**Hand-over note: servo motor for the gantry and lathe axes**

I visited a drives brand that sells its servo drives to builders of small machine tools. It has its motors made under contract and wants a matching AC servo motor for horizontal feed axes, driving the screw through a coupling or a belt. No holding brake is needed. Volume is 12,000 a year. It must leave the factory at about 150 euros, or the drive-and-motor set won't sell.

**Performance**
- 15 N m at 1500 rpm (2.3 kW) and 30 N m peak, both ways.
- Their 220 V drive gives 9.5 A continuous and 19 A peak.
- Cogging below 0.3 N m, since it shows on turned surfaces.
- Belt pull of 900 N at the middle of the key, with 300 N along the shaft, for 10,000 hours at full speed.

**Fixed interfaces**
- 130 mm square flange; spigot 110 h7, 5 mm high; four 9 mm holes on a 145 mm circle. The M8 screws go in from the motor's side.
- Shaft 22 h6, tip 57 mm from the mounting face, 6 x 6 x 40 key, M6 thread in the end.
- Two size 28 sockets facing up, of 4 and 15 pins, to suit existing cables.
- The drive reads a 5 V incremental encoder: 2500 lines, index and commutation tracks.

**Room and mass**
- At most 270 mm behind the mounting face.
- The body stays within the flange's square. Only the sockets, with their mountings and caps, may stand outside it, up to 125 mm above the shaft's axis without plugs.
- At most 14 kg, as one fitter lifts it into place.

**Surroundings**
- Coolant spray and chips: IP65.
- Air up to 40 °C, with no room for a fan or coolant lines.
- Storage in unheated sheds, down to -20 °C.
- The encoder must be replaceable without taking the rotor out.

**Design reasoning**

## What the axis asks of the motor

The belt pull sits 34.5 mm ahead of the mounting face. With bearing centres 14 and 176 mm behind it, the front bearing carries 900 x 210.5 / 162 = 1.17 kN, or 1.2 kN with its share of the rotor's weight. Heat is the other hard case: everything lost in the copper must leave through the outside and the flange.

## Filling a 130 mm square

| Choice | Taken | Alternative | Why it loses |
|---|---|---|---|
| Body | Round stator in a finned tube | Square stator sheets as the outside | 3.1 kg more iron; even without the 1.3 kg housing, 14.4 kg against 14 |
| Tube | Extruded | Die-cast | 1° of draft over 165 mm adds 2.9 mm a side, to be bored away again |
| Magnets | NdFeB | Ferrite, cheaper | A third of the remanence needs about three times the 114 mm stack: 342 mm against 270 |
| Winding | One coil on each of 12 teeth | Coils spanning a pole | End turns cross, and coils must be inserted; a needle winds ours in place, which the price favours |

The M8 screws run in channels along the tube's corners. An ISO 7092 washer, 15 mm across, clears the channel's floor by 0.3 mm. An ordinary 16 mm washer would foul it.

## 15 N m from 9.5 A

The rotor is 77 mm across and the stack 114 mm long. Rated torque is then a shear of 15 / (2 x 0.00053 m³) = 14 kPa in the gap, which suits a motor without forced cooling.

Each phase has four coils of 32 turns in series. With about 0.9 T in the 0.8 mm gap I estimate 111 V between leads per 1000 rpm. That is 167 V at full speed, which leaves the 220 V drive room for voltage drop. Torque is √3 x 111 / 104.7 = 1.84 N m/A cold. With the magnets at 100 °C it is about 16 N m at 9.5 A and 31.5 at 19 A, before losses. Inside a housing at 111 °C that falls to 15.5 and 31.

Twelve slots and eight poles cog every 15°. The magnets therefore lie in two rows, offset by 7.5°, so that the main ripple cancels. Both halves of the core use one sheet: its keyway lies 3.75° off the middle between two ribs, and turning half the sheets over gives the offset.

At peak torque each tile's glue carries 30 / 0.034 / 16 = 55 N. A glass wrap backs it up.

## Holding steel in hot aluminium

The stator is 120.22 mm across and the housing's bore 120. With the sheets at ±0.055 and the bore to H7, the loosest fit is 0.13 mm tight. At 111 °C the aluminium outgrows the steel by 11e-6 x 120 x 91 = 0.12 mm. The last 0.01 mm puts 5.8 MPa into the 4 mm wall, which presses on the stack with 0.39 MPa. At a friction of 0.15 that would hold about 150 N m, five times the peak, but 0.01 mm at an estimated temperature proves no grip: the bands of stack and bore (whose H7 isn't in the model yet) must be narrowed. A spring pin in the stack's top notch sets its angle.

The bearings have the same problem, so each sits in a ground steel sleeve. The front one is 0.09 mm tight in its shield, and 90 K takes 0.056 of that. The 0.034 left must cover the tolerances of seat and sleeve, which have yet to be set.

## One bearing located, one floating

The front 6205 is clamped between its sleeve's floor and a retainer. The rear 6204 slides, under 100 N from a wave washer. If both were fixed, housing and shaft would fight over 162 x 11e-6 x 90 = 0.16 mm.

With 400 N along the shaft, preload included, the front bearing's equivalent load is 0.56 x 1.2 + 1.7 x 0.4 = 1.35 kN. Its 14 kN rating gives (14 / 1.35)³ million turns, about 12,000 hours.

At the undercut under the front bearing's rear edge, 24.6 mm across, the belt pull bends the shaft with 900 x 54 - 1,170 x 5.5 = 42 N m (levers in mm), or 29 MPa. The circlip's groove takes 28 MPa, and 11 in shear at peak torque; a notch factor of 3 makes that about 100, against some 250 that C45 bears in fatigue, so the shaft is strong enough.

## Pieces and processes at 12,000 a year

| Piece | Material | Process | What it asks of the shape |
|---|---|---|---|
| Housing | 6063-T6 | Extruded, bored, milled, painted | One section; grooves no deeper than 3 x their width |
| Front and rear shields | A356 | Poured in steel dies, turned, painted | 2° draft; thick rims allowed |
| Encoder cap, pedestal | A380 | Pressure die-cast, machined, painted | Even walls, draft |
| Two bearing sleeves | C45 | Turned, ground | Undercut for the wheel |
| Bearing retainer | S355 | Stamped, zinc plated | Flat |
| Shaft | C45 | Turned, milled, ground | Undercuts at shoulders |
| Stator and rotor sheets, 228 each | M400-50A | Stamped in one die | Rotor sheet fits in the stator's bore |
| Balance rings | S235 | Stamped, bored | Flat |
| End insulators, lead cover | PBT-GF30 | Injection moulded | Walls of about 1 to 2 mm, draft |
| Slot liners, wedges | PET | Extruded, cut | One section |
| Encoder spring | 301 stainless | Stamped | Bends of 1.8 mm radius |
| Gasket, labels | HNBR, PET film | Die-cut | Flat |

Bought: bearings, magnets, winding wire, encoder, sockets with dust caps, seals, keys, pins and screws.

## Keeping coolant out and earth in

O-rings sit on both shield registers and on the cap's, squeezed 23%. A lip seal runs on the shaft. These seals, the pedestal's gasket and the dust caps, whose flanges seal the sockets, are of hydrogenated nitrile (HNBR). The housing runs close to or above the 100 °C that plain nitrile likes for long service, so plain seals could not be relied on to keep IP65 for 10,000 hours. HNBR stands both 111 °C and -20 °C, but costs more. The power socket stands on a pedestal, whose bare land rests on a milled, unpainted seat: that earths it and sets its gasket at 1.6 mm from 2. The earth lug has its own screw on the same seat.

## Leads

Three phase leads of 1.5 mm² leave the coils under a moulded cover, which shuts them off from the rotor. They pass a grommet and run round inside the pedestal with slack, so the socket lifts for soldering. Fifteen thin cores run from the encoder's plug to its socket, with a fold that lets the cap come off.

## Assembly and service

1. Bake the stack, insulate, wind, wedge, connect, cover and varnish it.
2. Lower it into the housing at 180 °C and drive its pin.
3. Wire the power side while both ends are open.
4. Press rings and core onto the shaft hot; glue, wrap and balance.
5. Press the front end, then the rear bearing, on by their inner rings.
6. Guide the rotor in on a fixture, against the magnets' pull. Fit the rear shield and shaft seal.
7. Fit and align the encoder, plug in the cap and close it.

For service, four screws free the cap. The encoder's hub sits on a 1:10 taper, and an M5 screw jacks it off. The rotor stays in.

## Check against the brief

| Target | Result | Verdict |
|---|---|---|
| 15 N m at 1500 rpm on 9.5 A; 30 N m on 19 A | 15.5 and 31 calculated, before losses | To be tested; both have little margin. Losses must be worked out first, and a shortfall needs a longer stack |
| Cogging below 0.3 N m | Offset rows | To be tested |
| 900 N and 300 N for 10,000 h | About 12,000 h for the front bearing | Fatigue life met by calculation; grease life at about 100 °C to be tested |
| Flange, shaft, sockets, encoder signals | 130 square, 110 h7 x 5, four 9 mm holes on 145; 22 h6, tip at 57, key 6 x 6 x 40, M6; size 28, 4 and 15 pins; 5 V, 2500 lines, index, UVW | Met; pin order to be checked against the buyer's cables |
| 270 mm behind the face | 241 mm | Met |
| Body in the square; sockets to 125 mm | 111 mm, 113 with caps shut | Met. The rating label would stand 0.15 mm proud on the plain top, so it lies in a seat milled 0.3 mm deep; open caps hang about 11 mm past one side |
| 14 kg | 12.6 kg | Met |
| IP65 | Every joint sealed | To be tested |
| 40 °C air, no fan | Housing estimated at 99 to 111 °C | To be tested, once the winding's own temperature is worked out |
| Storage at -20 °C | Tightest fit estimated at 170 MPa in the wall, the alloy's least yield | No margin, and the stator pin's hole adds stress: narrower bands must lower it, then to be tested |
| Encoder out with the rotor in place | Cap, hub screw, spring | Met |
| About 150 euros | Served by the shared die, extruded housing and needle-wound coils | Not costed; to be summed before release |

Weak spots, which stay open:
- At 99 to 111 °C the housing burns a hand at a touch. The motor's instructions must therefore call for a fixed guard on the machine, which bars the way to the motor from a distance and takes room beyond the flange's square. The buyer must say whether there is room for it. It must not box the motor in, since slower air could bring the housing to 20 + 0.13 / (11e-6 x 120) = 118 °C, where its grip on the stator is gone; the heat test must be run with the guard in place.
- No sensor watches the winding, so the drive's overload trip must protect it. The buyer has yet to confirm that it can; if not, a sensor must be added.
- The stator's pin has 0.3 mm of play and could not carry a reversing torque alone. The shrink fit has to.

design.py (build123d, millimetres) builds the pieces and their assembly, and ends with product, the parts list, where each made piece names the folder of its shop programs. Its other words: bodies: what moves as one, the first standing still; joins: how the copies of a body hold; joints: a tree, each at 0 in the pose drawn; cables: drawn only; order: each copy with the way it comes from, and how far; show: about six seconds of the product at work; in_place: wound, tied or threaded where it sits; yearly: how many are made in a year; spec: the ratings, loads, sizes and flows of such a product; drives: what moves each axis; tolerances: datums, sizes and fits that matter, by piece. Part 1 of 2:

FILE: design.py
"""AC servo motor, 130 frame: 220 V, 2.3 kW, 15 N m at 1500 rpm, incremental encoder, no brake.

The shaft runs along the product's x, and x = 0 is the mounting face. Pieces that lie round the shaft
are built with their own z along it and their own y upward.
"""

import functools
import math

from build123d import *


# ---- Frame
FRAME = 130
AXIS_HEIGHT = FRAME / 2
FLANGE_T, FLANGE_R = 14, 10
HOUSING_L, REAR_T, CAP_L = 165, 12, 50
HOUSING_X = -FLANGE_T - HOUSING_L  # the housing's rear face
CAP_X = HOUSING_X - REAR_T  # the cap's foot
FLAT, CHANNEL = 42, 49.5  # half a side's width; where a corner channel's wall meets its floor
STOCK, DRAFT = 0.5, 1  # machining stock and draft of the pressure die castings
SHIELD_STOCK, SHIELD_DRAFT = 1.2, 2  # the same for the poured shields
LEAD_IN = 0.5
FIT = 0.06  # play of a register, taken off the spigot
PIN_D, PIN_L, PIN_HOLE, PIN_ROOM = 3, 8, 3.2, 5  # ISO 8752 spring pins, half in each part; the hole that goes over one

# ---- Mounting face of the 130 servo frame: spigot 110 h7, four holes for M8 on a 145 circle
SPIGOT_D, SPIGOT_H = 110, 5
MOUNT_CIRCLE, MOUNT_HOLE = 145, 9  # the corner channels take ISO 4762 heads on ISO 7092 washers, 15 across
RECESS_D, RECESS_Z, HUB_D, HUB_Z, SPOKE_W = 99, 0.5, 70, 3.5, 5.5

# ---- Housing
GROOVES = ((3.5, 5.5), (7.2, 9.8), (11.7, 14.4), (16.2, 19), (20.9, 23.8), (25.8, 28.8), (30.8, 33.8), (36, 39.2))
STRIP = 20  # half the plain strip on top; the same underneath
ROOT_R, SHALLOW = 64, 1.3  # the grooves end on this circle, but stay shallow over a screw
FLUTES, FLUTE_FIRST, FLUTE_PITCH, FLUTE_W, FLUTE_DEEP = 4, 51.3, 3.6, 2, 0.9  # in the channels' walls
TIP_BREAK, ROOT_BREAK, CHANNEL_R = 0.2, 0.4, 0.8
TUBE_BORE, STATOR_D = 118.4, 120  # as extruded, and bored for the stator
REGISTER_D, REGISTER_L, REGISTER_BORE, END_PLAY = 121, 5.5, 112, 0.5
SHIELD_CIRCLE, SHIELD_ANGLE = 137, 31
SHIELD_HOLE, SHIELD_CBORE, SHIELD_SINK, SHIELD_EDGE_R = 5.5, 10, 6.8, 0.8
SHIELD_PIN_R, SHIELD_PIN_ANGLE = 64, 36
SHIELD_THREAD_L, SHIELD_DRILL_L = 12, 15
SEAT_L, SEAT_W, SEAT_R, SEAT_DEEP = 41.5, 44.5, 3.5, 0.5  # milled for the pedestal and the earth lug, and left bare
SEAT_Z = FRAME - SEAT_DEEP
LEAD_HOLE_D, LEAD_HOLE_X, EARTH_X = 8, -165, -154.5  # inside the pedestal's gasket and behind the stack
STATOR_PIN_X = -144  # in the pedestal's window, ahead of the end insulator's peg
CORD, GROOVE_W, GROOVE_DEEP, GROOVE_LAND = 1.5, 2, 1.15, 1.7  # O-rings, squeezed 23%

# ---- Bearings and shaft seal
FRONT_BEARING, REAR_BEARING = (25, 52, 15), (20, 47, 14)  # 6205 and 6204 to ISO 15
BALL_D, BALLS = 7.9, 8
FRONT_BEARING_X, REAR_BEARING_X = -6.5, -169  # their front faces
ABUTMENT_X = FRONT_BEARING_X - FRONT_BEARING[2]
SLEEVE_FLOOR, NIP = 1, 0.2  # the front bearing stands out of its boss by NIP, so that the retainer clamps it
FRONT_SLEEVE_D, FRONT_SLEEVE_Z, FRONT_SLEEVE_L = 57, FRONT_BEARING_X + SLEEVE_FLOOR, 15.5
FRONT_BOSS_D, FRONT_BOSS_Z, FRONT_WEB_Z = 65, ABUTMENT_X + NIP, -4
RETAINER_D, RETAINER_T, RETAINER_CIRCLE = 75, 2.66, 65
SEAL_D, SEAL_W, SEAL_STOP_D, RELIEF_D = 40, 7, 37, 45  # shaft seal to DIN 3760
SHAFT_GROOVE = (23.9, 1.3)  # DIN 471: diameter, width
REAR_BOSS_D, REAR_BOSS_Z, REAR_WEB_Z, REAR_RELIEF_D, REAR_HOLE = 60, 11, -8, 37, 18
SLEEVE_D, SLEEVE_Z = 52, -7
WAVE_WASHER, WAVE_H = (37, 46, 0.5), 2  # bore, outside, thickness; its height as fitted
SLEEVE_TIGHT, SLEEVE_PLAY = 0.09, 0.05  # pressing it in takes 0.03 of the bearing's play
RIB_T, CAST_FILLET, BOSS_D = 3, 1.5, 7.5

# ---- Shaft; its end is 22 h6, with a DIN 6885 key and an M6 thread
SHAFT_D, SHAFT_TIP, SHOULDER_X = 22, 57, 8
KEY_W, KEY_L, KEY_FROM_TIP, KEYWAY_DEEP = 6, 40, 2.5, 3.5
END_THREAD_L, END_DRILL_L, END_CENTRE_D = 22, 27, 8
TRACK_D, ABUTMENT_D, COLLAR_D, COLLAR_X = 24.96, 31, 37, -27
JOURNAL_OVER, CORE_BORE, CORE_TIGHT = 0.01, 32, 0.05  # k5 journals; the bore and r6 seat of the core and its end rings
JOURNAL_BAND = (-0.008, 0.001)  # k5, from the journals as drawn
CORE_SEAT_X, NECK_D, TAIL_D, TAIL_X, CORE_KEY_L = -160, 26, 17, -192, 100
TAPER_D, TAPER, TAPER_L = 9, 0.1, 14  # the encoder's 1:10 seat
TAIL_THREAD_L, TAIL_DRILL_L, TAIL_CENTRE_D = 10, 13, 5
UNDERCUT_W, UNDERCUT_DEEP = 2, 0.2  # where the grinding wheel runs out
TAPER_X = TAIL_X - UNDERCUT_W
TAIL_END = TAPER_X - TAPER_L

# ---- Stator: 12 teeth
TEETH, STATOR_BORE, TOOTH_W = 12, 78.6, 10
SLOT_MOUTH, SLOT_SHOULDER, SLOT_FLOOR, SLOT_R, SHOULDER_R = 3, 41, 54.5, 1, 0.7
SHEET, SHEETS = 0.5, 228  # of stator and rotor alike; a stack is counted to its length, within half a sheet
SHRINK = 0.22  # the housing goes on at 180 C, and stays tight when the motor is hot
STATOR_BAND, CORE_BAND = (-0.055, 0.055), (-0.04, 0.03)  # what the die holds on the stator's outside and the rotor's bore
STACK_L = SHEET * SHEETS
STACK_X = -149  # the stack's rear face
STACK_MID = STACK_X + STACK_L / 2
STATOR_STOP = STACK_X + STACK_L - HOUSING_X  # the shoulder in the housing
NOTCH_W, NOTCH_DEEP, NOTCH_R, PEG_L, PEG_PLAY = 3.3, 2.6, 0.4, 3, 0.15
LINER_T, LINER_OVER, LIP_GAP = 0.5, 2.8, 3.4  # the liner's lips end clear of the slot's mouth
WEDGE_T, WEDGE_W, WEDGE_OVER, BARRIER_T = 0.5, 10.2, 7, 1
COVER_T, COVER_R, COVER_WALL, COVER_PLAY = 4, 1.2, 1.8, 0.1  # the end insulator over a tooth
YOKE_RING, GUARD_H = (55.3, 57.1, 58.8), 12.5  # radii of its wall and of its flange; the wall's height
GUARD, GUARD_ANGLE = (39.6, 40.9, 9.5), 20  # a tip guard's radii and height
HOOD_BORE, HOOD_H, HOOD_WALL, HOOD_LAP, HOOD_PLAY = 75.8, 9.5, 1.4, 3, 0.2  # the lead cover, from the top of the insulator's wall
HOOD_NOTCH_W, HOOD_NOTCH_R, HOOD_NOTCH_DRAFT = 14, 51, 3  # the mould's halves shut on each other in the notch

# ---- Rotor: 8 poles in two rows
POLES, SKEW, CORE_D = 8, 7.5, 68
PIP_W, PIP_H = 1.8, 1  # the ribs between the magnets
MAGNET_L, MAGNET_T, MAGNET_EDGE, GLUE, WRAP_T = 56.8, 4.2, 1.5, 0.05, 0.3
RING_D, RING_T, RING_HOLES, RING_HOLE_D, RING_CIRCLE = 67, 4.76, 12, 5, 50

# ---- Encoder cap
CAP_D, CAP_END_D, CAP_EDGE_R, DISH_D, DISH_DEEP = 78, 75, 1.5, 69, 0.6
CAP_BORE, CAP_INSIDE_L = 70.8, 46.5
FOOT, FOOT_ARM, FOOT_CORNER, FOOT_T, FOOT_R = 41, 27, 29.5, 8, 1.1
FINS, FIN_T, FIN_L, PAD_W, FIN_DRAFT = (-25.7, -19.8, -13.9, 13.9), 2.6, 41.5, 18, 0.75
BLOCK_W, BLOCK_H, BLOCK_L, SCALLOP_D = 41.5, 53.5, 42, 8
FIN_EDGE_R, FIN_BLEND, BLOCK_BLEND = 0.4, 0.8, 1.5
CAP_CIRCLE, CAP_ANGLE = 86, 32
CAP_REGISTER_D, CAP_REGISTER_L, CAP_REGISTER_BORE, CAP_PIN_ANGLE = 72, 5.5, 66, 58
M3_HOLE, M3_THREAD_L, M3_DRILL_L = 3.4, 8, 10.5

# ---- Sockets: YD28, flange 38 with holes 31 apart, thread M33 x 2
POWER_X, SIGNAL_X = -156.5, -212.5
PEDESTAL_W, PEDESTAL_H, PEDESTAL_R, PEDESTAL_BREAK = 40.5, 22.5, 3, 0.5
WELL_W, WELL_BETWEEN, WELL_DRAFT, SOCKET_GASKET_BORE = 34, 25, 1.5, 30  # the wells under the sockets
PEDESTAL_FLOOR, WINDOW_L, WINDOW_W, PEDESTAL_HOLES, M4_HOLE = 3.5, 29, 14, 24.5, 4.5
PEDESTAL_PINS = ((10, 11), (-10, -11))
LAND_W, BULGE = 32.5, 0.4  # the pedestal stands on its bare land, which earths it and sets its gasket's squeeze
GROMMET_BORE, GROMMET_D, GROMMET_T, GROMMET_BEAD = 5, 11, 1.5, 0.6
SOCKET_W, SOCKET_T, SOCKET_HOLES, SOCKET_H = 38, 3.2, 31, 18.5
SOCKET_D, SOCKET_PITCH, SOCKET_NECK, SOCKET_BORE = 33, 2, 31.4, 28
NECK_BLEND, GUIDE_D, GUIDE_DOWN, GUIDE_ANGLES = 0.6, 1.4, 1.5, (30, 75)  # two slim ribs in the bore guide the plug
INSERT_Z, BARREL_D, BARREL_L, PIN_TIP, CUP_L = 6, 25, 4, 16, 8
GASKET_T, GASKET_SET = 1, 0.8  # a socket's gasket: free, and squeezed
BASE_GASKET_T, BASE_GASKET_SET = 2, 1.6  # the pedestal's: sheet that is 0.2 off is still squeezed 11 to 27%
WASHER_T, SHIM_T, LUG_T, LUG_REACH, LUG_H = 0.5, 1, 0.8, 6.5, 5
SERRATED = {3: (3.2, 6, 0.4), 4: (4.3, 8, 0.5)}  # DIN 6798 A by thread: bore, outside, thickness
LOCK = {3: (3.1, 5.6, 1), 4: (4.1, 7, 1.2), 5: (5.1, 8.8, 1.6)}  # DIN 7980 by thread: bore, outside, thickness
PEDESTAL_Z = SEAT_Z + BASE_GASKET_SET
POWER_Z = PEDESTAL_Z + PEDESTAL_H + GASKET_SET  # the sockets' undersides
SIGNAL_Z = AXIS_HEIGHT + BLOCK_H + GASKET_SET
DUST_D, DUST_H, DUST_WALL, STRAP_W = 36, 14, 1.8, 7
POWER_DUST, SIGNAL_DUST = (54, -33.5, 48, -8), (47, -40.5, 69, -2)  # the open caps: out, down, tilt and swing

# ---- Encoder, 48 mm, and its spring
ENCODER_D, ENCODER_L, ENCODER_BASE_L, HUB_OD, JACK_D = 48, 24, 11, 13, 5
SPRING_T, SPRING_RISE, SPRING_BEND_R, SPRING_WEB = 0.3, 5.5, 1.8, 22
SPRING_CIRCLE, WING_CIRCLE, WING_D, WING_W, WING_SWING = 29, 57, 64, 14, 6
SPRING_FRAME = ((18.5, WING_W / 2, 1), (5, 18.5, 2))  # a quarter of its outline, from a wing to one of the encoder's screws
SPRING_WINDOW = ((14.5, 4.5, 1.5), (7.5, 10.5, 1.5))  # which leaves four arms, 4.5 wide
ENCODER_X = CAP_X - SPRING_RISE - SPRING_T - SHIM_T  # the encoder's front face
BOARD_Z, BOARD_T, PLUG_Y, PLUG_PITCH, PLUG_TOP = -17, 1.6, -15, 1.25, -25.5

# ---- Labels
LABEL_T, LABEL_L, LABEL_W, LABEL_R, LABEL_X = 0.15, 40, 29, 1.5, -88
LABEL_DEEP = 0.3  # the rating label's milled seat, which keeps it within the flange's square
SIGN_W, SIGN_BASE, SIGN_R, SIGN_TOP = 36, -8, 8, 16

UP = (Align.CENTER, Align.CENTER, Align.MIN)
DOWN = (Align.CENTER, Align.CENTER, Align.MAX)


def slope(degrees):
    return math.tan(math.radians(degrees))


def polar(radius, degrees):
    return radius * math.cos(math.radians(degrees)), radius * math.sin(math.radians(degrees))


def circle_of(diameter, count, first=0):
    return [polar(diameter / 2, first + 360 * k / count) for k in range(count)]


SHIELD_SCREWS = circle_of(SHIELD_CIRCLE, 4, SHIELD_ANGLE)
MOUNT_HOLES = circle_of(MOUNT_CIRCLE, 4, 45)
CAP_SCREWS = circle_of(CAP_CIRCLE, 4, CAP_ANGLE)
WING_SCREWS = circle_of(WING_CIRCLE, 2)
SPRING_SCREWS = circle_of(SPRING_CIRCLE, 2, 90)
PEDESTAL_SCREWS = circle_of(PEDESTAL_HOLES, 2, 90)
RETAINER_SCREWS = circle_of(RETAINER_CIRCLE, 4, 45)
SHIELD_PIN, CAP_PIN = polar(SHIELD_PIN_R, SHIELD_PIN_ANGLE), polar(CAP_CIRCLE / 2, CAP_PIN_ANGLE)
TOP_THREADS = [(EARTH_X, 0), *[(POWER_X + x, y) for x, y in PEDESTAL_SCREWS]]
TOP_PINS = [(POWER_X + x, y) for x, y in PEDESTAL_PINS]
SOCKET_SCREWS = [(i * SOCKET_HOLES / 2, j * SOCKET_HOLES / 2) for i in (-1, 1) for j in (-1, 1)]
POWER_PINS = circle_of(12.5, 4)
SIGNAL_PINS = circle_of(18, 10) + circle_of(8.5, 5, 18)


def quarter_turns(x, y, count):
    return quarter_turns(-y, x, count - 1) if count else (x, y)


def four_ways(quarter):
    """The corners of an outline that is symmetric about x and y, from those of its first quarter."""
    half = [*quarter, *[(-x, *rest) for x, *rest in quarter[::-1]]]
    return half + [(x, -y, *rest) for x, y, *rest in half[::-1]]


def two_ways(side):
    """The corners of an outline that is symmetric about x, from those of one side."""
    return [*side, *[(x, -y, *rest) for x, y, *rest in side[::-1]]]


def rounded_corner(before, corner, after):
    """Where the outline enters, passes and leaves a corner (x, y, radius); a sharp corner (x, y) is one point."""
    point = Vector(corner[:2])
    if len(corner) == 2:
        return [point]
    back, ahead = (Vector(before[:2]) - point).normalized(), (Vector(after[:2]) - point).normalized()
    half = math.radians(back.get_angle(ahead)) / 2
    tangent, bulge = corner[2] / math.tan(half), corner[2] / math.sin(half) - corner[2]
    return [point + back * tangent, point + (back + ahead).normalized() * bulge, point + ahead * tangent]


def outline(points):
    """A face through (x, y) corners; a third number is the radius of that corner."""
    corners = [rounded_corner(points[k - 1], p, points[(k + 1) % len(points)]) for k, p in enumerate(points)]
    edges = []
    for last, corner in zip(corners[-1:] + corners, corners):
        edges.append(Edge.make_line(last[-1], corner[0]))
        if len(corner) == 3:
            edges.append(Edge.make_three_point_arc(*corner))
    face = Face(Wire(edges))
    return face if face.normal_at().Z > 0 else -face


def turned(points):
    """A half section through (radius, z) corners, to be revolved about z."""
    return Plane.XZ * outline(points)


def notched_square(half, flat, corner, radius):
    """A square whose corners are cut back to channels with a slanted floor."""
    quarter = [(half, flat), (corner, flat), (flat, corner), (flat, half)]
    return outline([(*quarter_turns(*p, k), radius) for k in range(4) for p in quarter])


def drilled(d, depth, thread=None, thread_l=0):
    """The half section of a blind hole from z = 0 down, with the drill's point and a thread at its major diameter."""
    top = [(thread / 2, 0), (thread / 2, -thread_l), (d / 2, -thread_l)] if thread else [(d / 2, 0)]
    return turned([(0, 0), *top, (d / 2, -depth), (0, -depth - d / 2 / slope(70))])


@functools.cache
def tapped_hole(thread, pitch, thread_l, depth):
    with BuildPart() as hole:
        revolve(drilled(thread - pitch, depth, thread, thread_l), Axis.Z)
    return hole.part


@functools.cache
def blind_hole(d, depth):
    with BuildPart() as hole:
        revolve(drilled(d, depth), Axis.Z)
    return hole.part


def register(d, length, z, way):
    """Corners of a spigot's turned face, from its shoulder at z to its tip: O-ring groove and lead-in."""
    r, floor = (d - FIT) / 2, d / 2 - GROOVE_DEEP
    steps = [(r, 0), (r, GROOVE_LAND), (floor, GROOVE_LAND), (floor, GROOVE_LAND + GROOVE_W), (r, GROOVE_LAND + GROOVE_W),
             (r, length - LEAD_IN), (r - LEAD_IN, length)]
    return [(radius, z + way * along) for radius, along in steps]


def register_bore(d, length, z, way, run_in=0):
    """Corners of the bore that takes such a spigot, from its mouth at z; run_in carries the lead-in on beyond the mouth."""
    return [(d / 2 + 0.4 * (1 + run_in), z - way * run_in), (d / 2, z + way), (d / 2, z + way * (length + END_PLAY))]


# ======================================================================== Frame


def groove(near, far, deep):
    """Corners of a cooling groove, as (out, along). The die's small radii are drawn as breaks"""
    face, floor = FRAME / 2, FRAME / 2 - deep
    return [(face, near - TIP_BREAK), (face - TIP_BREAK, near), (floor + ROOT_BREAK, near), (floor, near + ROOT_BREAK),
            (floor, far - ROOT_BREAK), (floor + ROOT_BREAK, far), (face - TIP_BREAK, far), (face, far + TIP_BREAK)]


def flute(middle):
    top, bottom = FLUTE_W / 2 + TIP_BREAK, FLUTE_W / 2 - ROOT_BREAK
    return [(middle + top, FLAT), (middle + bottom, FLAT - FLUTE_DEEP), (middle - bottom, FLAT - FLUTE_DEEP), (middle - top, FLAT)]


def housing_corners(side, hand):
    """From the middle of one side into the channel that leaves room for a mounting bolt."""
    corners = []
    for near, far in GROOVES:
        if side % 2 and near < STRIP:
            continue
        over_screw = abs(hand * (near + far) / 2 - SHIELD_SCREWS[0][1]) < 5
        corners += groove(near, far, SHALLOW if over_screw else min(FRAME / 2 - math.sqrt(ROOT_R**2 - near**2), 3 * (far - near)))
    corners.append((FRAME / 2, FLAT, CHANNEL_R))
    for k in reversed(range(FLUTES)):
        corners += flute(FLUTE_FIRST + k * FLUTE_PITCH)
    corners.append((CHANNEL, FLAT, CHANNEL_R))
    return [(*quarter_turns(out, hand * along, side), *radius) for out, along, *radius in corners[::hand]]


def housing_section():
    """The extrusion: a tube with cooling grooves."""
    with BuildSketch() as section:
        add(outline([corner for side in range(4) for hand in (-1, 1) for corner in housing_corners(side, hand)]))
        Circle(TUBE_BORE / 2, mode=Mode.SUBTRACT)
    return section.sketch


def make_housing():
    """z = 0 is the rear face. The stator drops into the hot tube from there, onto the shoulder that the bore leaves."""
    rear, front = register_bore(REGISTER_D, REGISTER_L, 0, 1), register_bore(REGISTER_D, REGISTER_L, HOUSING_L, -1)
    with BuildPart() as housing:
        extrude(housing_section(), HOUSING_L)
        revolve(turned([(0, 0), *rear, (STATOR_D / 2, rear[-1][1] + 1), (STATOR_D / 2, STATOR_STOP), (0, STATOR_STOP)]), Axis.Z,
                mode=Mode.SUBTRACT)
        revolve(turned([(0, HOUSING_L), *front, (0, front[-1][1])]), Axis.Z, mode=Mode.SUBTRACT)
        with Locations([Pos(x, y, HOUSING_L) for x, y in SHIELD_SCREWS] + [Pos(x, y, 0) * Rot(180, 0, 0) for x, y in SHIELD_SCREWS]):
            add(tapped_hole(5, 0.8, SHIELD_THREAD_L, SHIELD_DRILL_L), mode=Mode.SUBTRACT)
        with Locations(Pos(*SHIELD_PIN, HOUSING_L), Pos(*SHIELD_PIN, 0) * Rot(180, 0, 0)):
            add(blind_hole(PIN_D, PIN_L / 2), mode=Mode.SUBTRACT)
        # The pedestal's seat, with holes for the leads, the earth screw, the stator's pin, and the pedestal's screws and pins
        seat = Plane((0, FRAME / 2 - SEAT_DEEP, -HOUSING_X), x_dir=(0, 0, 1), z_dir=(0, 1, 0))
        with BuildSketch(seat):
            with Locations((POWER_X, 0)):
                RectangleRounded(SEAT_L, SEAT_W, SEAT_R)
        extrude(amount=SEAT_DEEP, mode=Mode.SUBTRACT)
        with BuildSketch(seat):
            with Locations((LEAD_HOLE_X, 0)):
                Circle(LEAD_HOLE_D / 2)
            with Locations(TOP_THREADS):
                Circle(2)
            with Locations((STATOR_PIN_X, 0)):
                Circle(PIN_D / 2)
        extrude(amount=-10, mode=Mode.SUBTRACT)
        with Locations([seat.location * Pos(*spot) for spot in TOP_PINS]):
            add(blind_hole(PIN_D, PIN_L / 2), mode=Mode.SUBTRACT)
        # The rating label's seat, with 0.5 mm round it
        with BuildSketch(seat.offset(SEAT_DEEP - LABEL_DEEP)):
            with Locations((LABEL_X, 0)):
                RectangleRounded(LABEL_L + 1, LABEL_W + 1, LABEL_R + 0.5)
        extrude(amount=LABEL_DEEP, mode=Mode.SUBTRACT)
    return housing.part


def front_shield_casting():
    """As it leaves the die. The sprue stands on the web across the bore."""
    stock, back, tip = SHIELD_STOCK, -FLANGE_T - SHIELD_STOCK, -FLANGE_T - REGISTER_L
    seal, seal_floor = SEAL_D / 2 - stock, HUB_Z - SEAL_W + stock
    seat, seat_floor, boss_end = FRONT_SLEEVE_D / 2 - stock, FRONT_BEARING_X - stock, FRONT_BOSS_Z - stock
    spigot, ring = SPIGOT_D / 2 + stock, REGISTER_D / 2 + stock
    with BuildPart() as casting:
        with BuildSketch(Plane.XY.offset(back)):
            RectangleRounded(FRAME, FRAME, FLANGE_R)
        extrude(amount=FLANGE_T + 2 * stock, taper=SHIELD_DRAFT)
        Cylinder(REGISTER_BORE / 2 + 2, 60, mode=Mode.SUBTRACT)
        revolve(turned([
            (0, seal_floor), (seal - 0.4, seal_floor, 1), (seal, HUB_Z), (HUB_D / 2 - 0.3, HUB_Z, 0.8),  # hub
            (HUB_D / 2, RECESS_Z, 0.8), (RECESS_D / 2 - 0.4, RECESS_Z, 1),  # recess
            (RECESS_D / 2, SPIGOT_H + stock), (spigot, SPIGOT_H + stock), (spigot + 0.2, stock, CAST_FILLET),  # spigot
            (ring + 2, stock), (ring + 2, back), (ring + 0.2, back, CAST_FILLET), (ring, tip), (REGISTER_BORE / 2, tip, 0.8),  # register
            (REGISTER_BORE / 2 - 0.6, FRONT_WEB_Z, 2), (FRONT_BOSS_D / 2 + 0.9, FRONT_WEB_Z, 2),  # web
            (FRONT_BOSS_D / 2, boss_end, 0.8), (seat, boss_end), (seat - 0.6, seat_floor, CAST_FILLET), (0, seat_floor),  # boss
        ]), Axis.Z)
        with BuildSketch(Plane.XY.offset(RECESS_Z - 1)):
            with PolarLocations((HUB_D + RECESS_D) / 4, 4, 45):
                Rectangle((RECESS_D - HUB_D) / 2 + 4, SPOKE_W + 1)
        extrude(amount=HUB_Z - RECESS_Z + 0.5, taper=10)
        # Ribs between the bearing's boss and the rim, and lugs for the retainer's screws
        with BuildSketch(Plane.XY.offset(FRONT_WEB_Z + 1).rotated((180, 0, 0))):
            with PolarLocations((FRONT_BOSS_D + REGISTER_BORE) / 4, 8, 22.5):
                Rectangle((REGISTER_BORE - FRONT_BOSS_D) / 2 + 3, RIB_T + 0.6)
        extrude(amount=10, taper=2)
        fillet(casting.edges(Select.NEW), CAST_FILLET)
        with Locations([(x, y, boss_end) for x, y in RETAINER_SCREWS]):
            Cone(BOSS_D / 2, BOSS_D / 2 + 0.7, FRONT_WEB_Z + 1 - boss_end, align=UP)
    return casting.part


def make_front_shield():
    """z = 0 is the mounting face."""
    seat, back = FRONT_SLEEVE_D / 2, register(REGISTER_D, REGISTER_L, -FLANGE_T, -1)
    with BuildPart() as shield:
        add(front_shield_casting())
        revolve(turned([(FRAME, 0), (SPIGOT_D / 2, 0), (SPIGOT_D / 2, SPIGOT_H - LEAD_IN), (SPIGOT_D / 2 - LEAD_IN, SPIGOT_H),
                        (HUB_D / 2, SPIGOT_H), (HUB_D / 2, 10), (FRAME, 10)]), Axis.Z, mode=Mode.SUBTRACT)
        revolve(turned([(FRAME, -FLANGE_T), *back, (back[-1][0], -30), (FRAME, -30)]), Axis.Z, mode=Mode.SUBTRACT)
        # Seats of the shaft seal and the located bearing's sleeve, and the faced end of the boss
        revolve(turned([
            (0, HUB_Z), (SEAL_D / 2 + LEAD_IN, HUB_Z), (SEAL_D / 2, HUB_Z - LEAD_IN), (SEAL_D / 2, HUB_Z - SEAL_W),  # seal
            (SEAL_STOP_D / 2, HUB_Z - SEAL_W), (SEAL_STOP_D / 2, FRONT_SLEEVE_Z), (seat, FRONT_SLEEVE_Z),  # way through, shoulder
            (seat, FRONT_BOSS_Z + LEAD_IN), (seat + LEAD_IN, FRONT_BOSS_Z), (FRAME, FRONT_BOSS_Z), (FRAME, -30), (0, -30),  # boss
        ]), Axis.Z, mode=Mode.SUBTRACT)
        with Locations([Pos(x, y, FRONT_BOSS_Z) * Rot(180, 0, 0) for x, y in RETAINER_SCREWS]):
            add(tapped_hole(3, 0.5, M3_THREAD_L, M3_DRILL_L), mode=Mode.SUBTRACT)
        with Locations(Pos(*SHIELD_PIN, -FLANGE_T) * Rot(180, 0, 0)):
            add(blind_hole(PIN_HOLE, PIN_ROOM), mode=Mode.SUBTRACT)
        with Locations(MOUNT_HOLES):
            Hole(MOUNT_HOLE / 2)
        with Locations(SHIELD_SCREWS):
            CounterBoreHole(SHIELD_HOLE / 2, SHIELD_CBORE / 2, SHIELD_SINK)
    return shield.part


def rear_shield_casting():
    """As it leaves the die. The sprue stands on the bore's floor."""
    stock, cap_tip = SHIELD_STOCK, -REAR_T - CAP_REGISTER_L
    seat, ring, cap_ring = SLEEVE_D / 2 - stock, REGISTER_D / 2 + stock, CAP_REGISTER_D / 2 + stock
    pocket, pocket_floor = CAP_REGISTER_BORE / 2 - stock, -REAR_T - stock
    parting = Plane.XY.offset(stock).rotated((180, 0, 0))
    with BuildPart() as casting:
        extrude(parting * notched_square(FRAME / 2, FLAT, CHANNEL, 1.4), REAR_T + stock, taper=SHIELD_DRAFT)
        fillet(casting.faces().sort_by(Axis.Z)[0].edges(), SHIELD_EDGE_R)
        Cylinder(REGISTER_BORE / 2 + 2, 60, mode=Mode.SUBTRACT)
        revolve(turned([
            (0, pocket_floor), (pocket - 0.3, pocket_floor, CAST_FILLET), (pocket, cap_tip),  # the encoder's seat
            (cap_ring, cap_tip), (cap_ring + 0.2, -REAR_T, CAST_FILLET), (ring, -REAR_T),  # the cap's register
            (ring + 2, stock), (ring + 0.2, stock, CAST_FILLET), (ring, REGISTER_L), (REGISTER_BORE / 2, REGISTER_L, 0.8),  # register
            (REGISTER_BORE / 2 - 0.6, REAR_WEB_Z, 2), (REAR_BOSS_D / 2 + 0.7, REAR_WEB_Z, 2),  # web
            (REAR_BOSS_D / 2, REAR_BOSS_Z, 0.8), (seat, REAR_BOSS_Z), (seat - 0.6, SLEEVE_Z + stock, 1),  # boss
            (REAR_RELIEF_D / 2, SLEEVE_Z + stock), (REAR_RELIEF_D / 2 - 1, REAR_WEB_Z, 1), (0, REAR_WEB_Z),  # relief
        ]), Axis.Z)
        # Ribs, and bosses for the blind holes of the cap, its pin and the encoder's spring
        with BuildSketch(Plane.XY.offset(REAR_WEB_Z - 1)):
            with PolarLocations((REAR_BOSS_D + REGISTER_BORE) / 4, 8, CAP_ANGLE):
                Rectangle((REGISTER_BORE - REAR_BOSS_D) / 2 + 3, RIB_T + 0.6)
        extrude(amount=8, taper=2)
        fillet(casting.edges(Select.NEW), CAST_FILLET)
        with Locations([(x, y, REAR_WEB_Z - 1) for x, y in [*CAP_SCREWS, CAP_PIN, *circle_of(REAR_BOSS_D, 2)]]):
            Cone(BOSS_D / 2, BOSS_D / 2 - 0.35, 10, align=UP)
    return casting.part


def make_rear_shield():
    """z = 0 is the face on the housing."""
    inner, outer = register(REGISTER_D, REGISTER_L, 0, 1), register(CAP_REGISTER_D, CAP_REGISTER_L, -REAR_T, -1)
    with BuildPart() as shield:
        add(rear_shield_casting())
        revolve(turned([(FRAME, 0), *inner, (inner[-1][0], 20), (FRAME, 20)]), Axis.Z, mode=Mode.SUBTRACT)
        revolve(turned([(FOOT, -REAR_T), *outer, (outer[-1][0], -30), (FOOT, -30)]), Axis.Z, mode=Mode.SUBTRACT)
        revolve(turned([(0, REAR_BOSS_Z), (SLEEVE_D / 2 + LEAD_IN, REAR_BOSS_Z), (SLEEVE_D / 2, REAR_BOSS_Z - LEAD_IN),
                        (SLEEVE_D / 2, SLEEVE_Z), (0, SLEEVE_Z)]), Axis.Z, mode=Mode.SUBTRACT)
        # The encoder's spring lies in a turned pocket, with 1 mm round its wings and washers
        pocket, tip = CAP_REGISTER_BORE / 2, outer[-1][1]
        revolve(turned([(0, -REAR_T), (pocket, -REAR_T, 0.4), (pocket, tip + LEAD_IN), (pocket + LEAD_IN, tip), (0, tip)]), Axis.Z,
                mode=Mode.SUBTRACT)
        Hole(REAR_HOLE / 2)
        with Locations(SHIELD_PIN):
            add(blind_hole(PIN_HOLE, PIN_ROOM), mode=Mode.SUBTRACT)
        with Locations(Pos(*CAP_PIN, -REAR_T) * Rot(180, 0, 0)):
            add(blind_hole(PIN_D, PIN_L / 2), mode=Mode.SUBTRACT)
        with Locations([Pos(x, y, -REAR_T) * Rot(180, 0, 0) for x, y in SHIELD_SCREWS]):
            CounterBoreHole(SHIELD_HOLE / 2, SHIELD_CBORE / 2, SHIELD_SINK)
        with Locations([Pos(x, y, -REAR_T) * Rot(180, 0, 0) for x, y in CAP_SCREWS + WING_SCREWS]):
            add(tapped_hole(3, 0.5, M3_THREAD_L, M3_DRILL_L), mode=Mode.SUBTRACT)
    return shield.part


# Outside, bore, hole in the floor, length
REAR_SLEEVE = (SLEEVE_D + SLEEVE_TIGHT, REAR_BEARING[1] + SLEEVE_PLAY, REAR_RELIEF_D, REAR_BOSS_Z - SLEEVE_Z)
FRONT_SLEEVE = (FRONT_SLEEVE_D + SLEEVE_TIGHT, FRONT_BEARING[1] + SLEEVE_PLAY, RELIEF_D, FRONT_SLEEVE_L)


def steel_seat(outside, bore, floor_hole, length):
    """A sleeve that grows with its bearing when warm, and stays tight in the aluminium. z = 0 is the end that goes in first."""
    inner, outer, hole, relief = bore / 2, outside / 2, floor_hole / 2, SLEEVE_FLOOR + UNDERCUT_W
    with BuildPart() as sleeve:
        revolve(turned([(hole, 0), (outer - LEAD_IN, 0), (outer, LEAD_IN), (outer, length), (inner + LEAD_IN, length),
                        (inner, length - LEAD_IN), (inner, relief), (inner + UNDERCUT_DEEP, relief),
                        (inner + UNDERCUT_DEEP, SLEEVE_FLOOR), (hole, SLEEVE_FLOOR)]), Axis.Z)
    return sleeve.part


def make_bearing_sleeve():
    """The floating bearing slides in it. The wave washer stands on its floor and holds it down"""
    return steel_seat(*REAR_SLEEVE)


def make_front_sleeve():
    """The located bearing is clamped against its floor"""
    return steel_seat(*FRONT_SLEEVE)


def make_bearing_retainer():
    """Bears on the outer ring alone. Its screws dish it by the nip, which keeps about 3 kN on the ring"""
    with BuildPart() as retainer:
        with BuildSketch():
            Circle(RETAINER_D / 2)
            Circle(RELIEF_D / 2, mode=Mode.SUBTRACT)
            with Locations(RETAINER_SCREWS):
                Circle(M3_HOLE / 2, mode=Mode.SUBTRACT)
        extrude(amount=RETAINER_T)
    return retainer.part


WELL_Z = SIGNAL_X - CAP_X


def blend(builder, radius):
    """Rounds the corners where the last feature meets the cap's cup."""
    fillet([edge for edge in builder.edges(Select.NEW) if edge.bounding_box().min.Z < 0], radius)


def cap_outside():
    """The cap's outer shape, with stock on its foot and on top of the socket block."""
    foot = Plane.XY.offset(STOCK).rotated((180, 0, 0))  # its y is the cap's -y
    # Each side has a pad and four fins, and a screw where two more fins would be; the socket block takes the top's
    ribs = [(side, y, FIN_T) for side in (0, 2, 3) for y in FINS] + [(side, 0, PAD_W) for side in (0, 2, 3)] + [(1, FINS[0], FIN_T)]
    with BuildPart() as cap:
        revolve(turned([(0, STOCK), (CAP_D / 2, STOCK), (CAP_END_D / 2, -CAP_L, CAP_EDGE_R), (DISH_D / 2 + DISH_DEEP, -CAP_L),
                        (DISH_D / 2, DISH_DEEP - CAP_L), (0, DISH_DEEP - CAP_L)]), Axis.Z)
        for side, y, width in ribs:
            with BuildPart(mode=Mode.PRIVATE) as rib:
                with BuildSketch(foot):
                    with Locations(Rot(0, 0, -90 * side) * Pos(FOOT - 10, -y)):
                        RectangleRounded(20, width, FOOT_R)
                extrude(amount=FIN_L + STOCK, taper=FIN_DRAFT)
                fillet(rib.faces().sort_by(Axis.Z)[0].edges(), FIN_EDGE_R)
            add(rib.part)
            blend(cap, FIN_BLEND)
        with BuildSketch(foot):
            with Locations((0, -(BLOCK_H + 2 * STOCK) / 2)):
                RectangleRounded(BLOCK_W, BLOCK_H + 2 * STOCK, 1)
        extrude(amount=BLOCK_L + STOCK, taper=FIN_DRAFT)
        blend(cap, BLOCK_BLEND)
        extrude(foot * notched_square(FOOT, FOOT_ARM, FOOT_CORNER, FOOT_R), FOOT_T + STOCK, taper=FIN_DRAFT)
        # The block is scalloped for the screw beside it
        with Locations((*CAP_SCREWS[1], -FOOT_T)):
            with BuildPart(mode=Mode.PRIVATE) as scallop:
                Cone(SCALLOP_D / 2 + 0.5, SCALLOP_D / 2, BLOCK_L, align=DOWN)
                with Locations((-CAP_SCREWS[1][0], -CAP_SCREWS[1][1], FOOT_T)):
                    Cylinder(CAP_D / 2, CAP_L + FOOT_T, align=DOWN, mode=Mode.SUBTRACT)
            add(scallop.part, mode=Mode.SUBTRACT)
    return cap.part


def cap_room():
    """What the core forms"""
    with BuildPart() as room:
        revolve(turned([(0, STOCK), (CAP_BORE / 2, STOCK), (CAP_BORE / 2 - 1.3, -CAP_INSIDE_L, 2), (0, -CAP_INSIDE_L)]), Axis.Z)
    return room.part


def well_section():
    """The way for the leads under a socket, with a boss in each corner for a screw"""
    wall, boss = WELL_W / 2, WELL_BETWEEN / 2
    quarter = [(wall, boss, 1.2), (boss, boss, 2.5), (boss, wall, 1.2)]
    return outline([(*quarter_turns(x, y, k), radius) for k in range(4) for x, y, radius in quarter])


def cap_well():
    """What the slide forms."""
    with BuildPart() as well:
        extrude(Pos(0, BLOCK_H + 2 * STOCK, WELL_Z) * Rot(90, 0, 0) * well_section(), BLOCK_H - 25, taper=WELL_DRAFT)
    return well.part


def make_encoder_cap():
    """z = 0 is the foot."""
    bore = register_bore(CAP_REGISTER_D, CAP_REGISTER_L, 0, -1)
    with BuildPart() as cap:
        add(cap_outside())
        add([cap_room(), cap_well()], mode=Mode.SUBTRACT)
        revolve(turned([(0, 2), (FRAME, 2), (FRAME, 0), *bore, (0, bore[-1][1])]), Axis.Z, mode=Mode.SUBTRACT)
        with Locations(Pos(0, BLOCK_H, WELL_Z) * Rot(-90, 0, 0)):
            Box(FRAME, FRAME, 5, align=UP, mode=Mode.SUBTRACT)
            with Locations(SOCKET_SCREWS):
                add(tapped_hole(3, 0.5, M3_THREAD_L, M3_DRILL_L), mode=Mode.SUBTRACT)
        with Locations(CAP_SCREWS):
            Cylinder(M3_HOLE / 2, FOOT_T, align=DOWN, mode=Mode.SUBTRACT)
        with Locations(CAP_PIN):
            add(blind_hole(PIN_HOLE, PIN_ROOM), mode=Mode.SUBTRACT)
    return cap.part


PEDESTAL_FOOT, PEDESTAL_TOP = -BASE_GASKET_SET - STOCK, PEDESTAL_H + STOCK  # as cast


def pedestal_casting():
    """The leads and the earth lug lie in the window in its floor"""
    with BuildPart() as casting:
        with BuildSketch(Plane.XY.offset(PEDESTAL_FOOT)):
            RectangleRounded(PEDESTAL_W, PEDESTAL_W, PEDESTAL_R)
        extrude(amount=PEDESTAL_TOP - PEDESTAL_FOOT, taper=DRAFT)
        chamfer(casting.faces().sort_by(Axis.Z)[-1].edges(), PEDESTAL_BREAK + STOCK)
        extrude(Pos(0, 0, PEDESTAL_TOP) * Rot(180, 0, 0) * well_section(), PEDESTAL_TOP - PEDESTAL_FLOOR, taper=WELL_DRAFT,
                mode=Mode.SUBTRACT)
        fillet(casting.faces().filter_by(Plane.XY).sort_by(Axis.Z)[1].edges(), 0.5)
        with BuildSketch(Plane.XY.offset(PEDESTAL_FLOOR).rotated((180, 0, 0))):
            SlotOverall(WINDOW_L, WINDOW_W)
        extrude(amount=PEDESTAL_FLOOR - PEDESTAL_FOOT, taper=WELL_DRAFT, mode=Mode.SUBTRACT)
    return casting.part


def make_pedestal():
    """z = 0 lies on its gasket. Its own two screws are inside the seals, and the socket's threads are blind"""
    with BuildPart() as pedestal:
        add(pedestal_casting())
        with Locations((0, 0, -BASE_GASKET_SET)):
            Box(FRAME, FRAME, BASE_GASKET_SET + PEDESTAL_H, align=UP, mode=Mode.INTERSECT)
        with BuildSketch():
            Rectangle(FRAME, FRAME)
            RectangleRounded(LAND_W, LAND_W, PEDESTAL_R, mode=Mode.SUBTRACT)
        extrude(amount=-BASE_GASKET_SET, mode=Mode.SUBTRACT)
        with Locations(PEDESTAL_SCREWS):
            Hole(M4_HOLE / 2)
        with Locations(*PEDESTAL_PINS):
            Hole(PIN_HOLE / 2)
        with Locations([(x, y, PEDESTAL_H) for x, y in SOCKET_SCREWS]):
            add(tapped_hole(3, 0.5, M3_THREAD_L, M3_DRILL_L), mode=Mode.SUBTRACT)
    return pedestal.part


def make_gasket():
    with BuildPart() as gasket:
        with BuildSketch():
            RectangleRounded(PEDESTAL_W, PEDESTAL_W, PEDESTAL_R)
            RectangleRounded(LAND_W + 2 * BULGE, LAND_W + 2 * BULGE, PEDESTAL_R + BULGE, mode=Mode.SUBTRACT)
        extrude(amount=BASE_GASKET_T)
    return gasket.part


def make_rating_label():
    with BuildPart() as label:
        with BuildSketch():
            RectangleRounded(LABEL_L, LABEL_W, LABEL_R)
        extrude(amount=LABEL_T)
    return label.part


SIGN_SIDE = [(SIGN_W / 2, SIGN_BASE, 1.5), (SIGN_R + 0.3, SIGN_TOP - SIGN_R - 2), (SIGN_R + 0.3, SIGN_TOP, SIGN_R)]
SIGN = SIGN_SIDE + [(-x, *rest) for x, *rest in SIGN_SIDE[::-1]]


def make_warning_label():
    with BuildPart() as label:
        extrude(outline(SIGN), LABEL_T)
    return label.part


# ======================================================================== Stator

HALF_SLOT = 180 / TEETH


def flank(r, inset=0):
    """Half a slot's width at r along its middle: the teeth have parallel sides."""
    return r * slope(HALF_SLOT) - (TOOTH_W / 2 + inset) / math.cos(math.radians(HALF_SLOT))


def slot_wall(inset=0):
    """The corners at a tooth's tip and at the slot's floor, so far in from the iron."""
    return [(r, flank(r, inset), radius - inset) for r, radius in ((SLOT_SHOULDER + inset, SHOULDER_R), (SLOT_FLOOR - inset, SLOT_R))]


# The punch's small radii under the tooth tips are left out
SLOT = two_ways([(STATOR_BORE / 2 - 2, SLOT_MOUTH / 2), (SLOT_SHOULDER, SLOT_MOUTH / 2), (SLOT_SHOULDER, flank(SLOT_SHOULDER)),
                 slot_wall()[1]])[::-1]


def make_stator_lamination():
    """Teeth lie on the axes. Four notches behind teeth line the stack up, and take the end insulators' pegs and the housing's pin."""
    with BuildPart() as sheet:
        with BuildSketch():
            Circle((STATOR_D + SHRINK) / 2)
            Circle(STATOR_BORE / 2, mode=Mode.SUBTRACT)
            with PolarLocations(0, TEETH, HALF_SLOT):
                add(outline(SLOT), mode=Mode.SUBTRACT)
            with PolarLocations(STATOR_D / 2, 4):
                RectangleRounded(2 * NOTCH_DEEP, NOTCH_W, NOTCH_R, mode=Mode.SUBTRACT)
        extrude(amount=SHEET)
    return sheet.part


def make_end_insulator():
    """Covers the teeth's ends between the liners, and keeps the coils off the rotor and the housing."""
    (inner, outer, rim), half, start = YOKE_RING, TOOTH_W / 2 - COVER_PLAY, GUARD[0] + 0.5
    peg = STATOR_D / 2 - NOTCH_DEEP + PEG_PLAY
    with BuildPart() as insulator:
        revolve(turned([(inner, 0), (rim, 0), (rim - 0.05, COVER_WALL), (outer + 0.1, COVER_WALL, 0.6), (outer - 0.1, GUARD_H, 0.4),
                        (inner + 0.2, GUARD_H, 0.4)]), Axis.Z)
        cover = Plane.YZ.offset(start) * outline([(-half, 0), (half, 0), (half - 0.05, COVER_T, COVER_R), (0.05 - half, COVER_T, COVER_R)])
        for spoke in PolarLocations(0, TEETH).local_locations:
            extrude(spoke * cover, inner + 0.7 - start)
        with BuildSketch():
            with BuildLine(mode=Mode.PRIVATE) as middle:
                CenterArc((0, 0), (GUARD[0] + GUARD[1]) / 2, -GUARD_ANGLE / 2, GUARD_ANGLE)
            with PolarLocations(0, TEETH):
                SlotArc(middle.edge(), GUARD[1] - GUARD[0])
        extrude(amount=GUARD[2], taper=0.75)
        # The covers are cored from the stack's side, to an even wall
        with BuildSketch():
            with PolarLocations((GUARD[1] + inner) / 2, TEETH):
                RectangleRounded(inner - GUARD[1] - 1, 2 * (half - COVER_WALL), 1)
        extrude(amount=COVER_T - COVER_WALL, taper=2, mode=Mode.SUBTRACT)
        with BuildSketch(Plane.XY.rotated((180, 0, 0))):
            with PolarLocations((peg + rim - 0.1) / 2, 4):
                RectangleRounded(rim - 0.1 - peg, NOTCH_W - 2 * PEG_PLAY, NOTCH_R)
        extrude(amount=PEG_L, taper=3)
    return insulator.part


HOOD_LIP = GUARD[2] - GUARD_H - 1  # the cover's inner wall laps the tip guards


def hood_notch():
    """The leads' way out, under the grommet."""
    with BuildPart() as notch:
        with BuildSketch(Plane.XY.offset(-HOOD_LAP)):
            with Locations((0, HOOD_NOTCH_R + 10)):
                RectangleRounded(HOOD_NOTCH_W, 20, 2)
        extrude(amount=HOOD_H + HOOD_LAP, taper=-HOOD_NOTCH_DRAFT)
    return notch.part


def make_lead_cover():
    """Shuts the links, the star point and the leads in behind the end turns, away from the rotor."""
    bore, wall, skirt, top = HOOD_BORE / 2, YOKE_RING[0] + 0.3, YOKE_RING[1] + HOOD_PLAY, HOOD_H - HOOD_WALL
    with BuildPart() as cover:
        revolve(turned([
            (bore, HOOD_LIP), (bore + HOOD_WALL - 0.2, HOOD_LIP),  # lip
            (bore + HOOD_WALL + 0.3, top, 0.8), (wall - 0.3, top, 0.8), (wall, 0),  # inside
            (skirt - 0.1, 0), (skirt, -HOOD_LAP), (skirt + HOOD_WALL, -HOOD_LAP), (skirt + HOOD_WALL - 0.1, 0.5),  # skirt
            (wall + HOOD_WALL, 2), (wall + HOOD_WALL - 0.2, HOOD_H, 2), (bore + 0.3, HOOD_H, 2),  # outside
        ]), Axis.Z)
        add(hood_notch(), mode=Mode.SUBTRACT)
    return cover.part


LINER_L, WEDGE_L = STACK_L + 2 * LINER_OVER, STACK_L + 2 * WEDGE_OVER
WEDGE_FROM = SLOT_SHOULDER + LINER_T
COIL_FROM = WEDGE_FROM + WEDGE_T


def make_slot_liner():
    """Lines the slot, and turns in under both tooth tips."""
    outside, inside = (two_ways([(SLOT_SHOULDER + inset, LIP_GAP / 2), *slot_wall(inset)]) for inset in (0, LINER_T))
    with BuildPart() as liner:
        extrude(outline(outside + inside[::-1]), LINER_L / 2, both=True)
    return liner.part


def make_slot_wedge():
    """A T, pushed down the needle's lane: its head laps the liner's lips by 3.4, and its stem parts the two phases out to the end turns."""
    tip = SLOT_FLOOR - LINER_T - 0.1
    with BuildPart() as wedge:
        extrude(outline(two_ways([(WEDGE_FROM, WEDGE_W / 2), (COIL_FROM, WEDGE_W / 2), (COIL_FROM, BARRIER_T / 2, 0.5),
                                  (tip, BARRIER_T / 2, 0.4)])), WEDGE_L / 2, both=True)
    return wedge.part


def on_tooth(r, side, *radius):
    """A corner in a slot, as seen from the tooth beside it: along that tooth, and across it."""
    (x, y), (dx, dy) = polar(r, HALF_SLOT), polar(side, HALF_SLOT - 90)
    return x + dx, y + dy, *radius


# The two coils of a slot leave a lane as wide as its mouth, for the winding needle
COIL_START, COIL_HALF = on_tooth(COIL_FROM, flank(COIL_FROM, LINER_T))
LANE_START = COIL_START * slope(HALF_SLOT) - SLOT_MOUTH / 2 / math.cos(math.radians(HALF_SLOT))
COIL = [(COIL_START, COIL_HALF), (COIL_START, LANE_START), on_tooth(SLOT_FLOOR - LINER_T, SLOT_MOUTH / 2), on_tooth(*slot_wall(LINER_T)[1])]

def make_coil():
    """32 turns of two 0.85 mm wires round one tooth: 35% of the slot is copper."""
    with BuildPart() as coil:
        with BuildSketch(Plane.YZ.offset(COIL_START), mode=Mode.PRIVATE) as former:
            RectangleRounded(2 * COIL_HALF, STACK_L + 2 * COVER_T, COVER_R)
        sweep(outline(COIL), former.sketch.wire())
    return coil.part


# ======================================================================== Rotor

KEY_X = SHAFT_TIP - KEY_FROM_TIP - KEY_L / 2
SEAT_D, COLLAR_END = CORE_BORE + CORE_TIGHT, STACK_X + STACK_L + RING_T
FRONT_JOURNAL, REAR_JOURNAL = FRONT_BEARING[0] + JOURNAL_OVER, REAR_BEARING[0] + JOURNAL_OVER
CLIP_X = FRONT_BEARING_X + SHAFT_GROOVE[1]
JOURNAL_END = REAR_BEARING_X - REAR_BEARING[2] - 1
TAPER_END_D = TAPER_D - TAPER * TAPER_L
KEYWAYS = (("output keyway", SHAFT_D, KEY_X, KEY_L), ("core keyway", CORE_BORE, STACK_MID, CORE_KEY_L))


def undercut(d, shoulder, way):
    """Steps of the relief between a ground diameter and its shoulder, which lies toward way."""
    floor, end = d - 2 * UNDERCUT_DEEP, shoulder - way * UNDERCUT_W
    return [(d, end), (floor, end), (floor, shoulder)][::-way]


def make_shaft():
    """z is the product's x. All behind the seal is"""
    steps = [
        (SHAFT_D - 2, SHAFT_TIP), (SHAFT_D, SHAFT_TIP - 1), *undercut(SHAFT_D, SHOULDER_X, -1),  # output end
        (TRACK_D - 1, SHOULDER_X), (TRACK_D, SHOULDER_X - 1.5), (TRACK_D, CLIP_X),  # the seal's track
        (SHAFT_GROOVE[0], CLIP_X), (SHAFT_GROOVE[0], FRONT_BEARING_X),  # the circlip's groove
        (FRONT_JOURNAL, FRONT_BEARING_X), *undercut(FRONT_JOURNAL, ABUTMENT_X, -1),  # front journal
        (ABUTMENT_D, ABUTMENT_X), (ABUTMENT_D, COLLAR_X, 0.4), (COLLAR_D, COLLAR_X), (COLLAR_D, COLLAR_END),  # collar
        *undercut(SEAT_D, COLLAR_END, 1), (SEAT_D, CORE_SEAT_X + 1), (SEAT_D - 1, CORE_SEAT_X),  # the core's seat, with 6 to spare
        (NECK_D, CORE_SEAT_X, 0.4), (NECK_D, REAR_BEARING_X), *undercut(REAR_JOURNAL, REAR_BEARING_X, 1),  # neck
        (REAR_JOURNAL, JOURNAL_END + LEAD_IN), (REAR_JOURNAL - 2 * LEAD_IN, JOURNAL_END),  # rear journal
        (TAIL_D, JOURNAL_END, 0.4), (TAIL_D, TAIL_X), *undercut(TAPER_D, TAIL_X, 1), (TAPER_END_D, TAIL_END),  # the encoder's taper
    ]
    with BuildPart() as shaft:
        revolve(turned([(0, SHAFT_TIP), *[(d / 2, *rest) for d, *rest in steps], (0, TAIL_END)]), Axis.Z)
        for _, d, middle, length in KEYWAYS:
            with BuildSketch(Plane((0, d / 2 - KEYWAY_DEEP, middle), x_dir=(0, 0, 1), z_dir=(0, 1, 0))):
                SlotOverall(length, KEY_W)
            extrude(amount=KEY_W, mode=Mode.SUBTRACT)
        ends = ((Pos(0, 0, SHAFT_TIP), (6, 1, END_THREAD_L, END_DRILL_L), END_CENTRE_D),
                (Pos(0, 0, TAIL_END) * Rot(180, 0, 0), (4, 0.7, TAIL_THREAD_L, TAIL_DRILL_L), TAIL_CENTRE_D))
        for place, hole, centre in ends:
            with Locations(place):
                add(tapped_hole(*hole), mode=Mode.SUBTRACT)
                Cone(1, centre / 2, (centre / 2 - 1) / slope(30), align=DOWN, mode=Mode.SUBTRACT)
    return shaft.part


KEYWAY_TOP, KEYWAY_R = CORE_BORE / 2 - KEYWAY_DEEP + KEY_W + 0.6, 0.6
PIP_ANGLE = 180 / POLES + SKEW / 2


def make_rotor_lamination():
    """The middle between two ribs lies half the skew off the keyway, so the rear half of the core is the front half turned over"""
    with BuildPart() as sheet:
        with BuildSketch():
            Circle(CORE_D / 2)
            with PolarLocations(CORE_D / 2, POLES, PIP_ANGLE):
                RectangleRounded(2 * PIP_H, PIP_W, 0.6)
            Circle(CORE_BORE / 2, mode=Mode.SUBTRACT)
            with Locations((0, KEYWAY_TOP / 2)):
                RectangleRounded(KEY_W + FIT, KEYWAY_TOP, KEYWAY_R, mode=Mode.SUBTRACT)
        extrude(amount=SHEET / 2, both=True)
    return sheet.part


def make_magnet():
    """Thick in the middle and thin at the edges, for a sinusoidal back EMF"""
    r = CORE_D / 2 + GLUE
    half = 180 / POLES - math.degrees((PIP_W / 2 + GLUE) / r)
    with BuildPart() as magnet:
        with BuildSketch():
            with BuildLine():
                seat = ThreePointArc(polar(r, -half), (r, 0), polar(r, half))
                crown = ThreePointArc(polar(r + MAGNET_EDGE, -half), (CORE_D / 2 + MAGNET_T, 0), polar(r + MAGNET_EDGE, half))
                Line(seat @ 0, crown @ 0)
                Line(seat @ 1, crown @ 1)
            make_face()
        extrude(amount=MAGNET_L)
    return magnet.part


def make_balance_ring():
    """It stays below the magnets, so that it takes none of their flux. Its holes take the balancing putty"""
    with BuildPart() as ring:
        with BuildSketch():
            Circle(RING_D / 2)
            Circle(CORE_BORE / 2, mode=Mode.SUBTRACT)
            with PolarLocations(RING_CIRCLE / 2, RING_HOLES):
                Circle(RING_HOLE_D / 2, mode=Mode.SUBTRACT)
        extrude(amount=RING_T)
    return ring.part


def make_key(length):
    with BuildPart() as key:
        with BuildSketch():
            SlotOverall(length, KEY_W)
        extrude(amount=KEY_W)
    return key.part


# ======================================================================== Encoder


def wing_slot():
    """Lets the encoder be turned, to align its tracks with the magnets."""
    with BuildSketch() as slot:
        with BuildLine(mode=Mode.PRIVATE) as middle:
            CenterArc((0, 0), WING_CIRCLE / 2, -WING_SWING, 2 * WING_SWING)
        SlotArc(middle.edge(), M3_HOLE)
    return slot.face()


def make_encoder_spring():
    """Its four arms are stiff against turning, and give half a millimetre along the shaft under some 10 N. z = 0 lies on the shield."""
    inner, outer, top = SPRING_BEND_R, SPRING_BEND_R + SPRING_T, SPRING_RISE + SPRING_T
    side = [(SPRING_WEB - SPRING_T, SPRING_RISE, inner), (SPRING_WEB - SPRING_T, 0, outer), (WING_D, 0), (WING_D, SPRING_T),
            (SPRING_WEB, SPRING_T, inner), (SPRING_WEB, top, outer)]
    with BuildPart() as spring:
        extrude(turned(side + [(-x, *rest) for x, *rest in side[::-1]]), WING_D / 2, both=True)
        with BuildSketch(Plane.XY.offset(-1)):
            add(outline(four_ways([(WING_D, WING_W / 2), *SPRING_FRAME])))
            Circle(WING_D / 2, mode=Mode.INTERSECT)
            add(outline(four_ways(SPRING_WINDOW)), mode=Mode.SUBTRACT)
            with Locations(SPRING_SCREWS):
                Circle(M3_HOLE / 2, mode=Mode.SUBTRACT)
            with PolarLocations(0, 2):
                add(wing_slot(), mode=Mode.SUBTRACT)
        extrude(amount=top + 2, mode=Mode.INTERSECT)
    return spring.part


def make_encoder_body():
    """z = 0 is the face on the spring. Its rim carries the board."""
    r = ENCODER_D / 2
    with BuildPart() as body:
        revolve(turned([(HUB_OD / 2 + 0.05, 0), (r, 0), (r, -4), (r - 1, -4), (r - 1, BOARD_Z), (r - 3.5, BOARD_Z),
                        (r - 3.5, -ENCODER_BASE_L), (HUB_OD / 2 + 0.05, -ENCODER_BASE_L)]), Axis.Z)
        with Locations(SPRING_SCREWS):
            Cylinder(1.5, 7, align=DOWN, mode=Mode.SUBTRACT)
    return body.part


HUB_FRONT, HUB_WEB = TAPER_X - ENCODER_X, TAIL_END - 1 - ENCODER_X
HUB_SCREW_Z = HUB_WEB - 3


def make_encoder_hub():
    """The hollow hub with the code disc. The M4 screw passes an M5 thread in its web, by which it is jacked off the taper."""
    r, mouth, disc = HUB_OD / 2, TAPER_D / 2, -ENCODER_BASE_L - 3
    with BuildPart() as hub:
        revolve(turned([(mouth, HUB_FRONT), (r, HUB_FRONT), (r, disc + 2.9), (r + 3, disc + 2.9), (r + 3, disc), (19, disc), (19, disc - 1),
                        (r, disc - 1), (r, 2 - ENCODER_L), (4, 2 - ENCODER_L), (4, HUB_SCREW_Z), (JACK_D / 2, HUB_SCREW_Z),
                        (JACK_D / 2, HUB_WEB), (mouth - TAPER / 2 * (HUB_FRONT - HUB_WEB), HUB_WEB)]), Axis.Z)
    return hub.part


PLUG_W = 16 * PLUG_PITCH


def make_encoder_board():
    """The ring-shaped board with its sensor, its two line drivers and the plug's header."""
    back = BOARD_Z - BOARD_T
    with BuildPart() as board:
        with Locations((0, 0, BOARD_Z)):
            Cylinder(ENCODER_D / 2 - 1.5, BOARD_T, align=DOWN)
            Hole(HUB_OD / 2 + 1.5)
            with Locations((0, 15)):
                Box(8, 6, 1.4, align=UP)
        with Locations((0, 0, back)):
            with Locations((-14, 2), (14, 2)):
                Box(4, 10, 1.6, align=DOWN)
            with Locations((0, 14.5)):
                Box(7, 7, 1.4, align=DOWN)
            with Locations((0, PLUG_Y)):
                Box(PLUG_W + 2, 5, 4.5, align=DOWN)
                with Locations((0, 0, -1)):
                    add(mirror(plug_body(4.5), Plane.XY, mode=Mode.PRIVATE), mode=Mode.SUBTRACT)
    return board.part


def plug_body(length):
    with BuildPart() as plug:
        Box(PLUG_W, 3, length, align=UP)
        with Locations((PLUG_W / 4, 1.5)):
            Box(2, 1, length, align=UP)  # its key
    return plug.part


def make_encoder_plug():
    return plug_body(BOARD_Z - BOARD_T - 1 - PLUG_TOP)
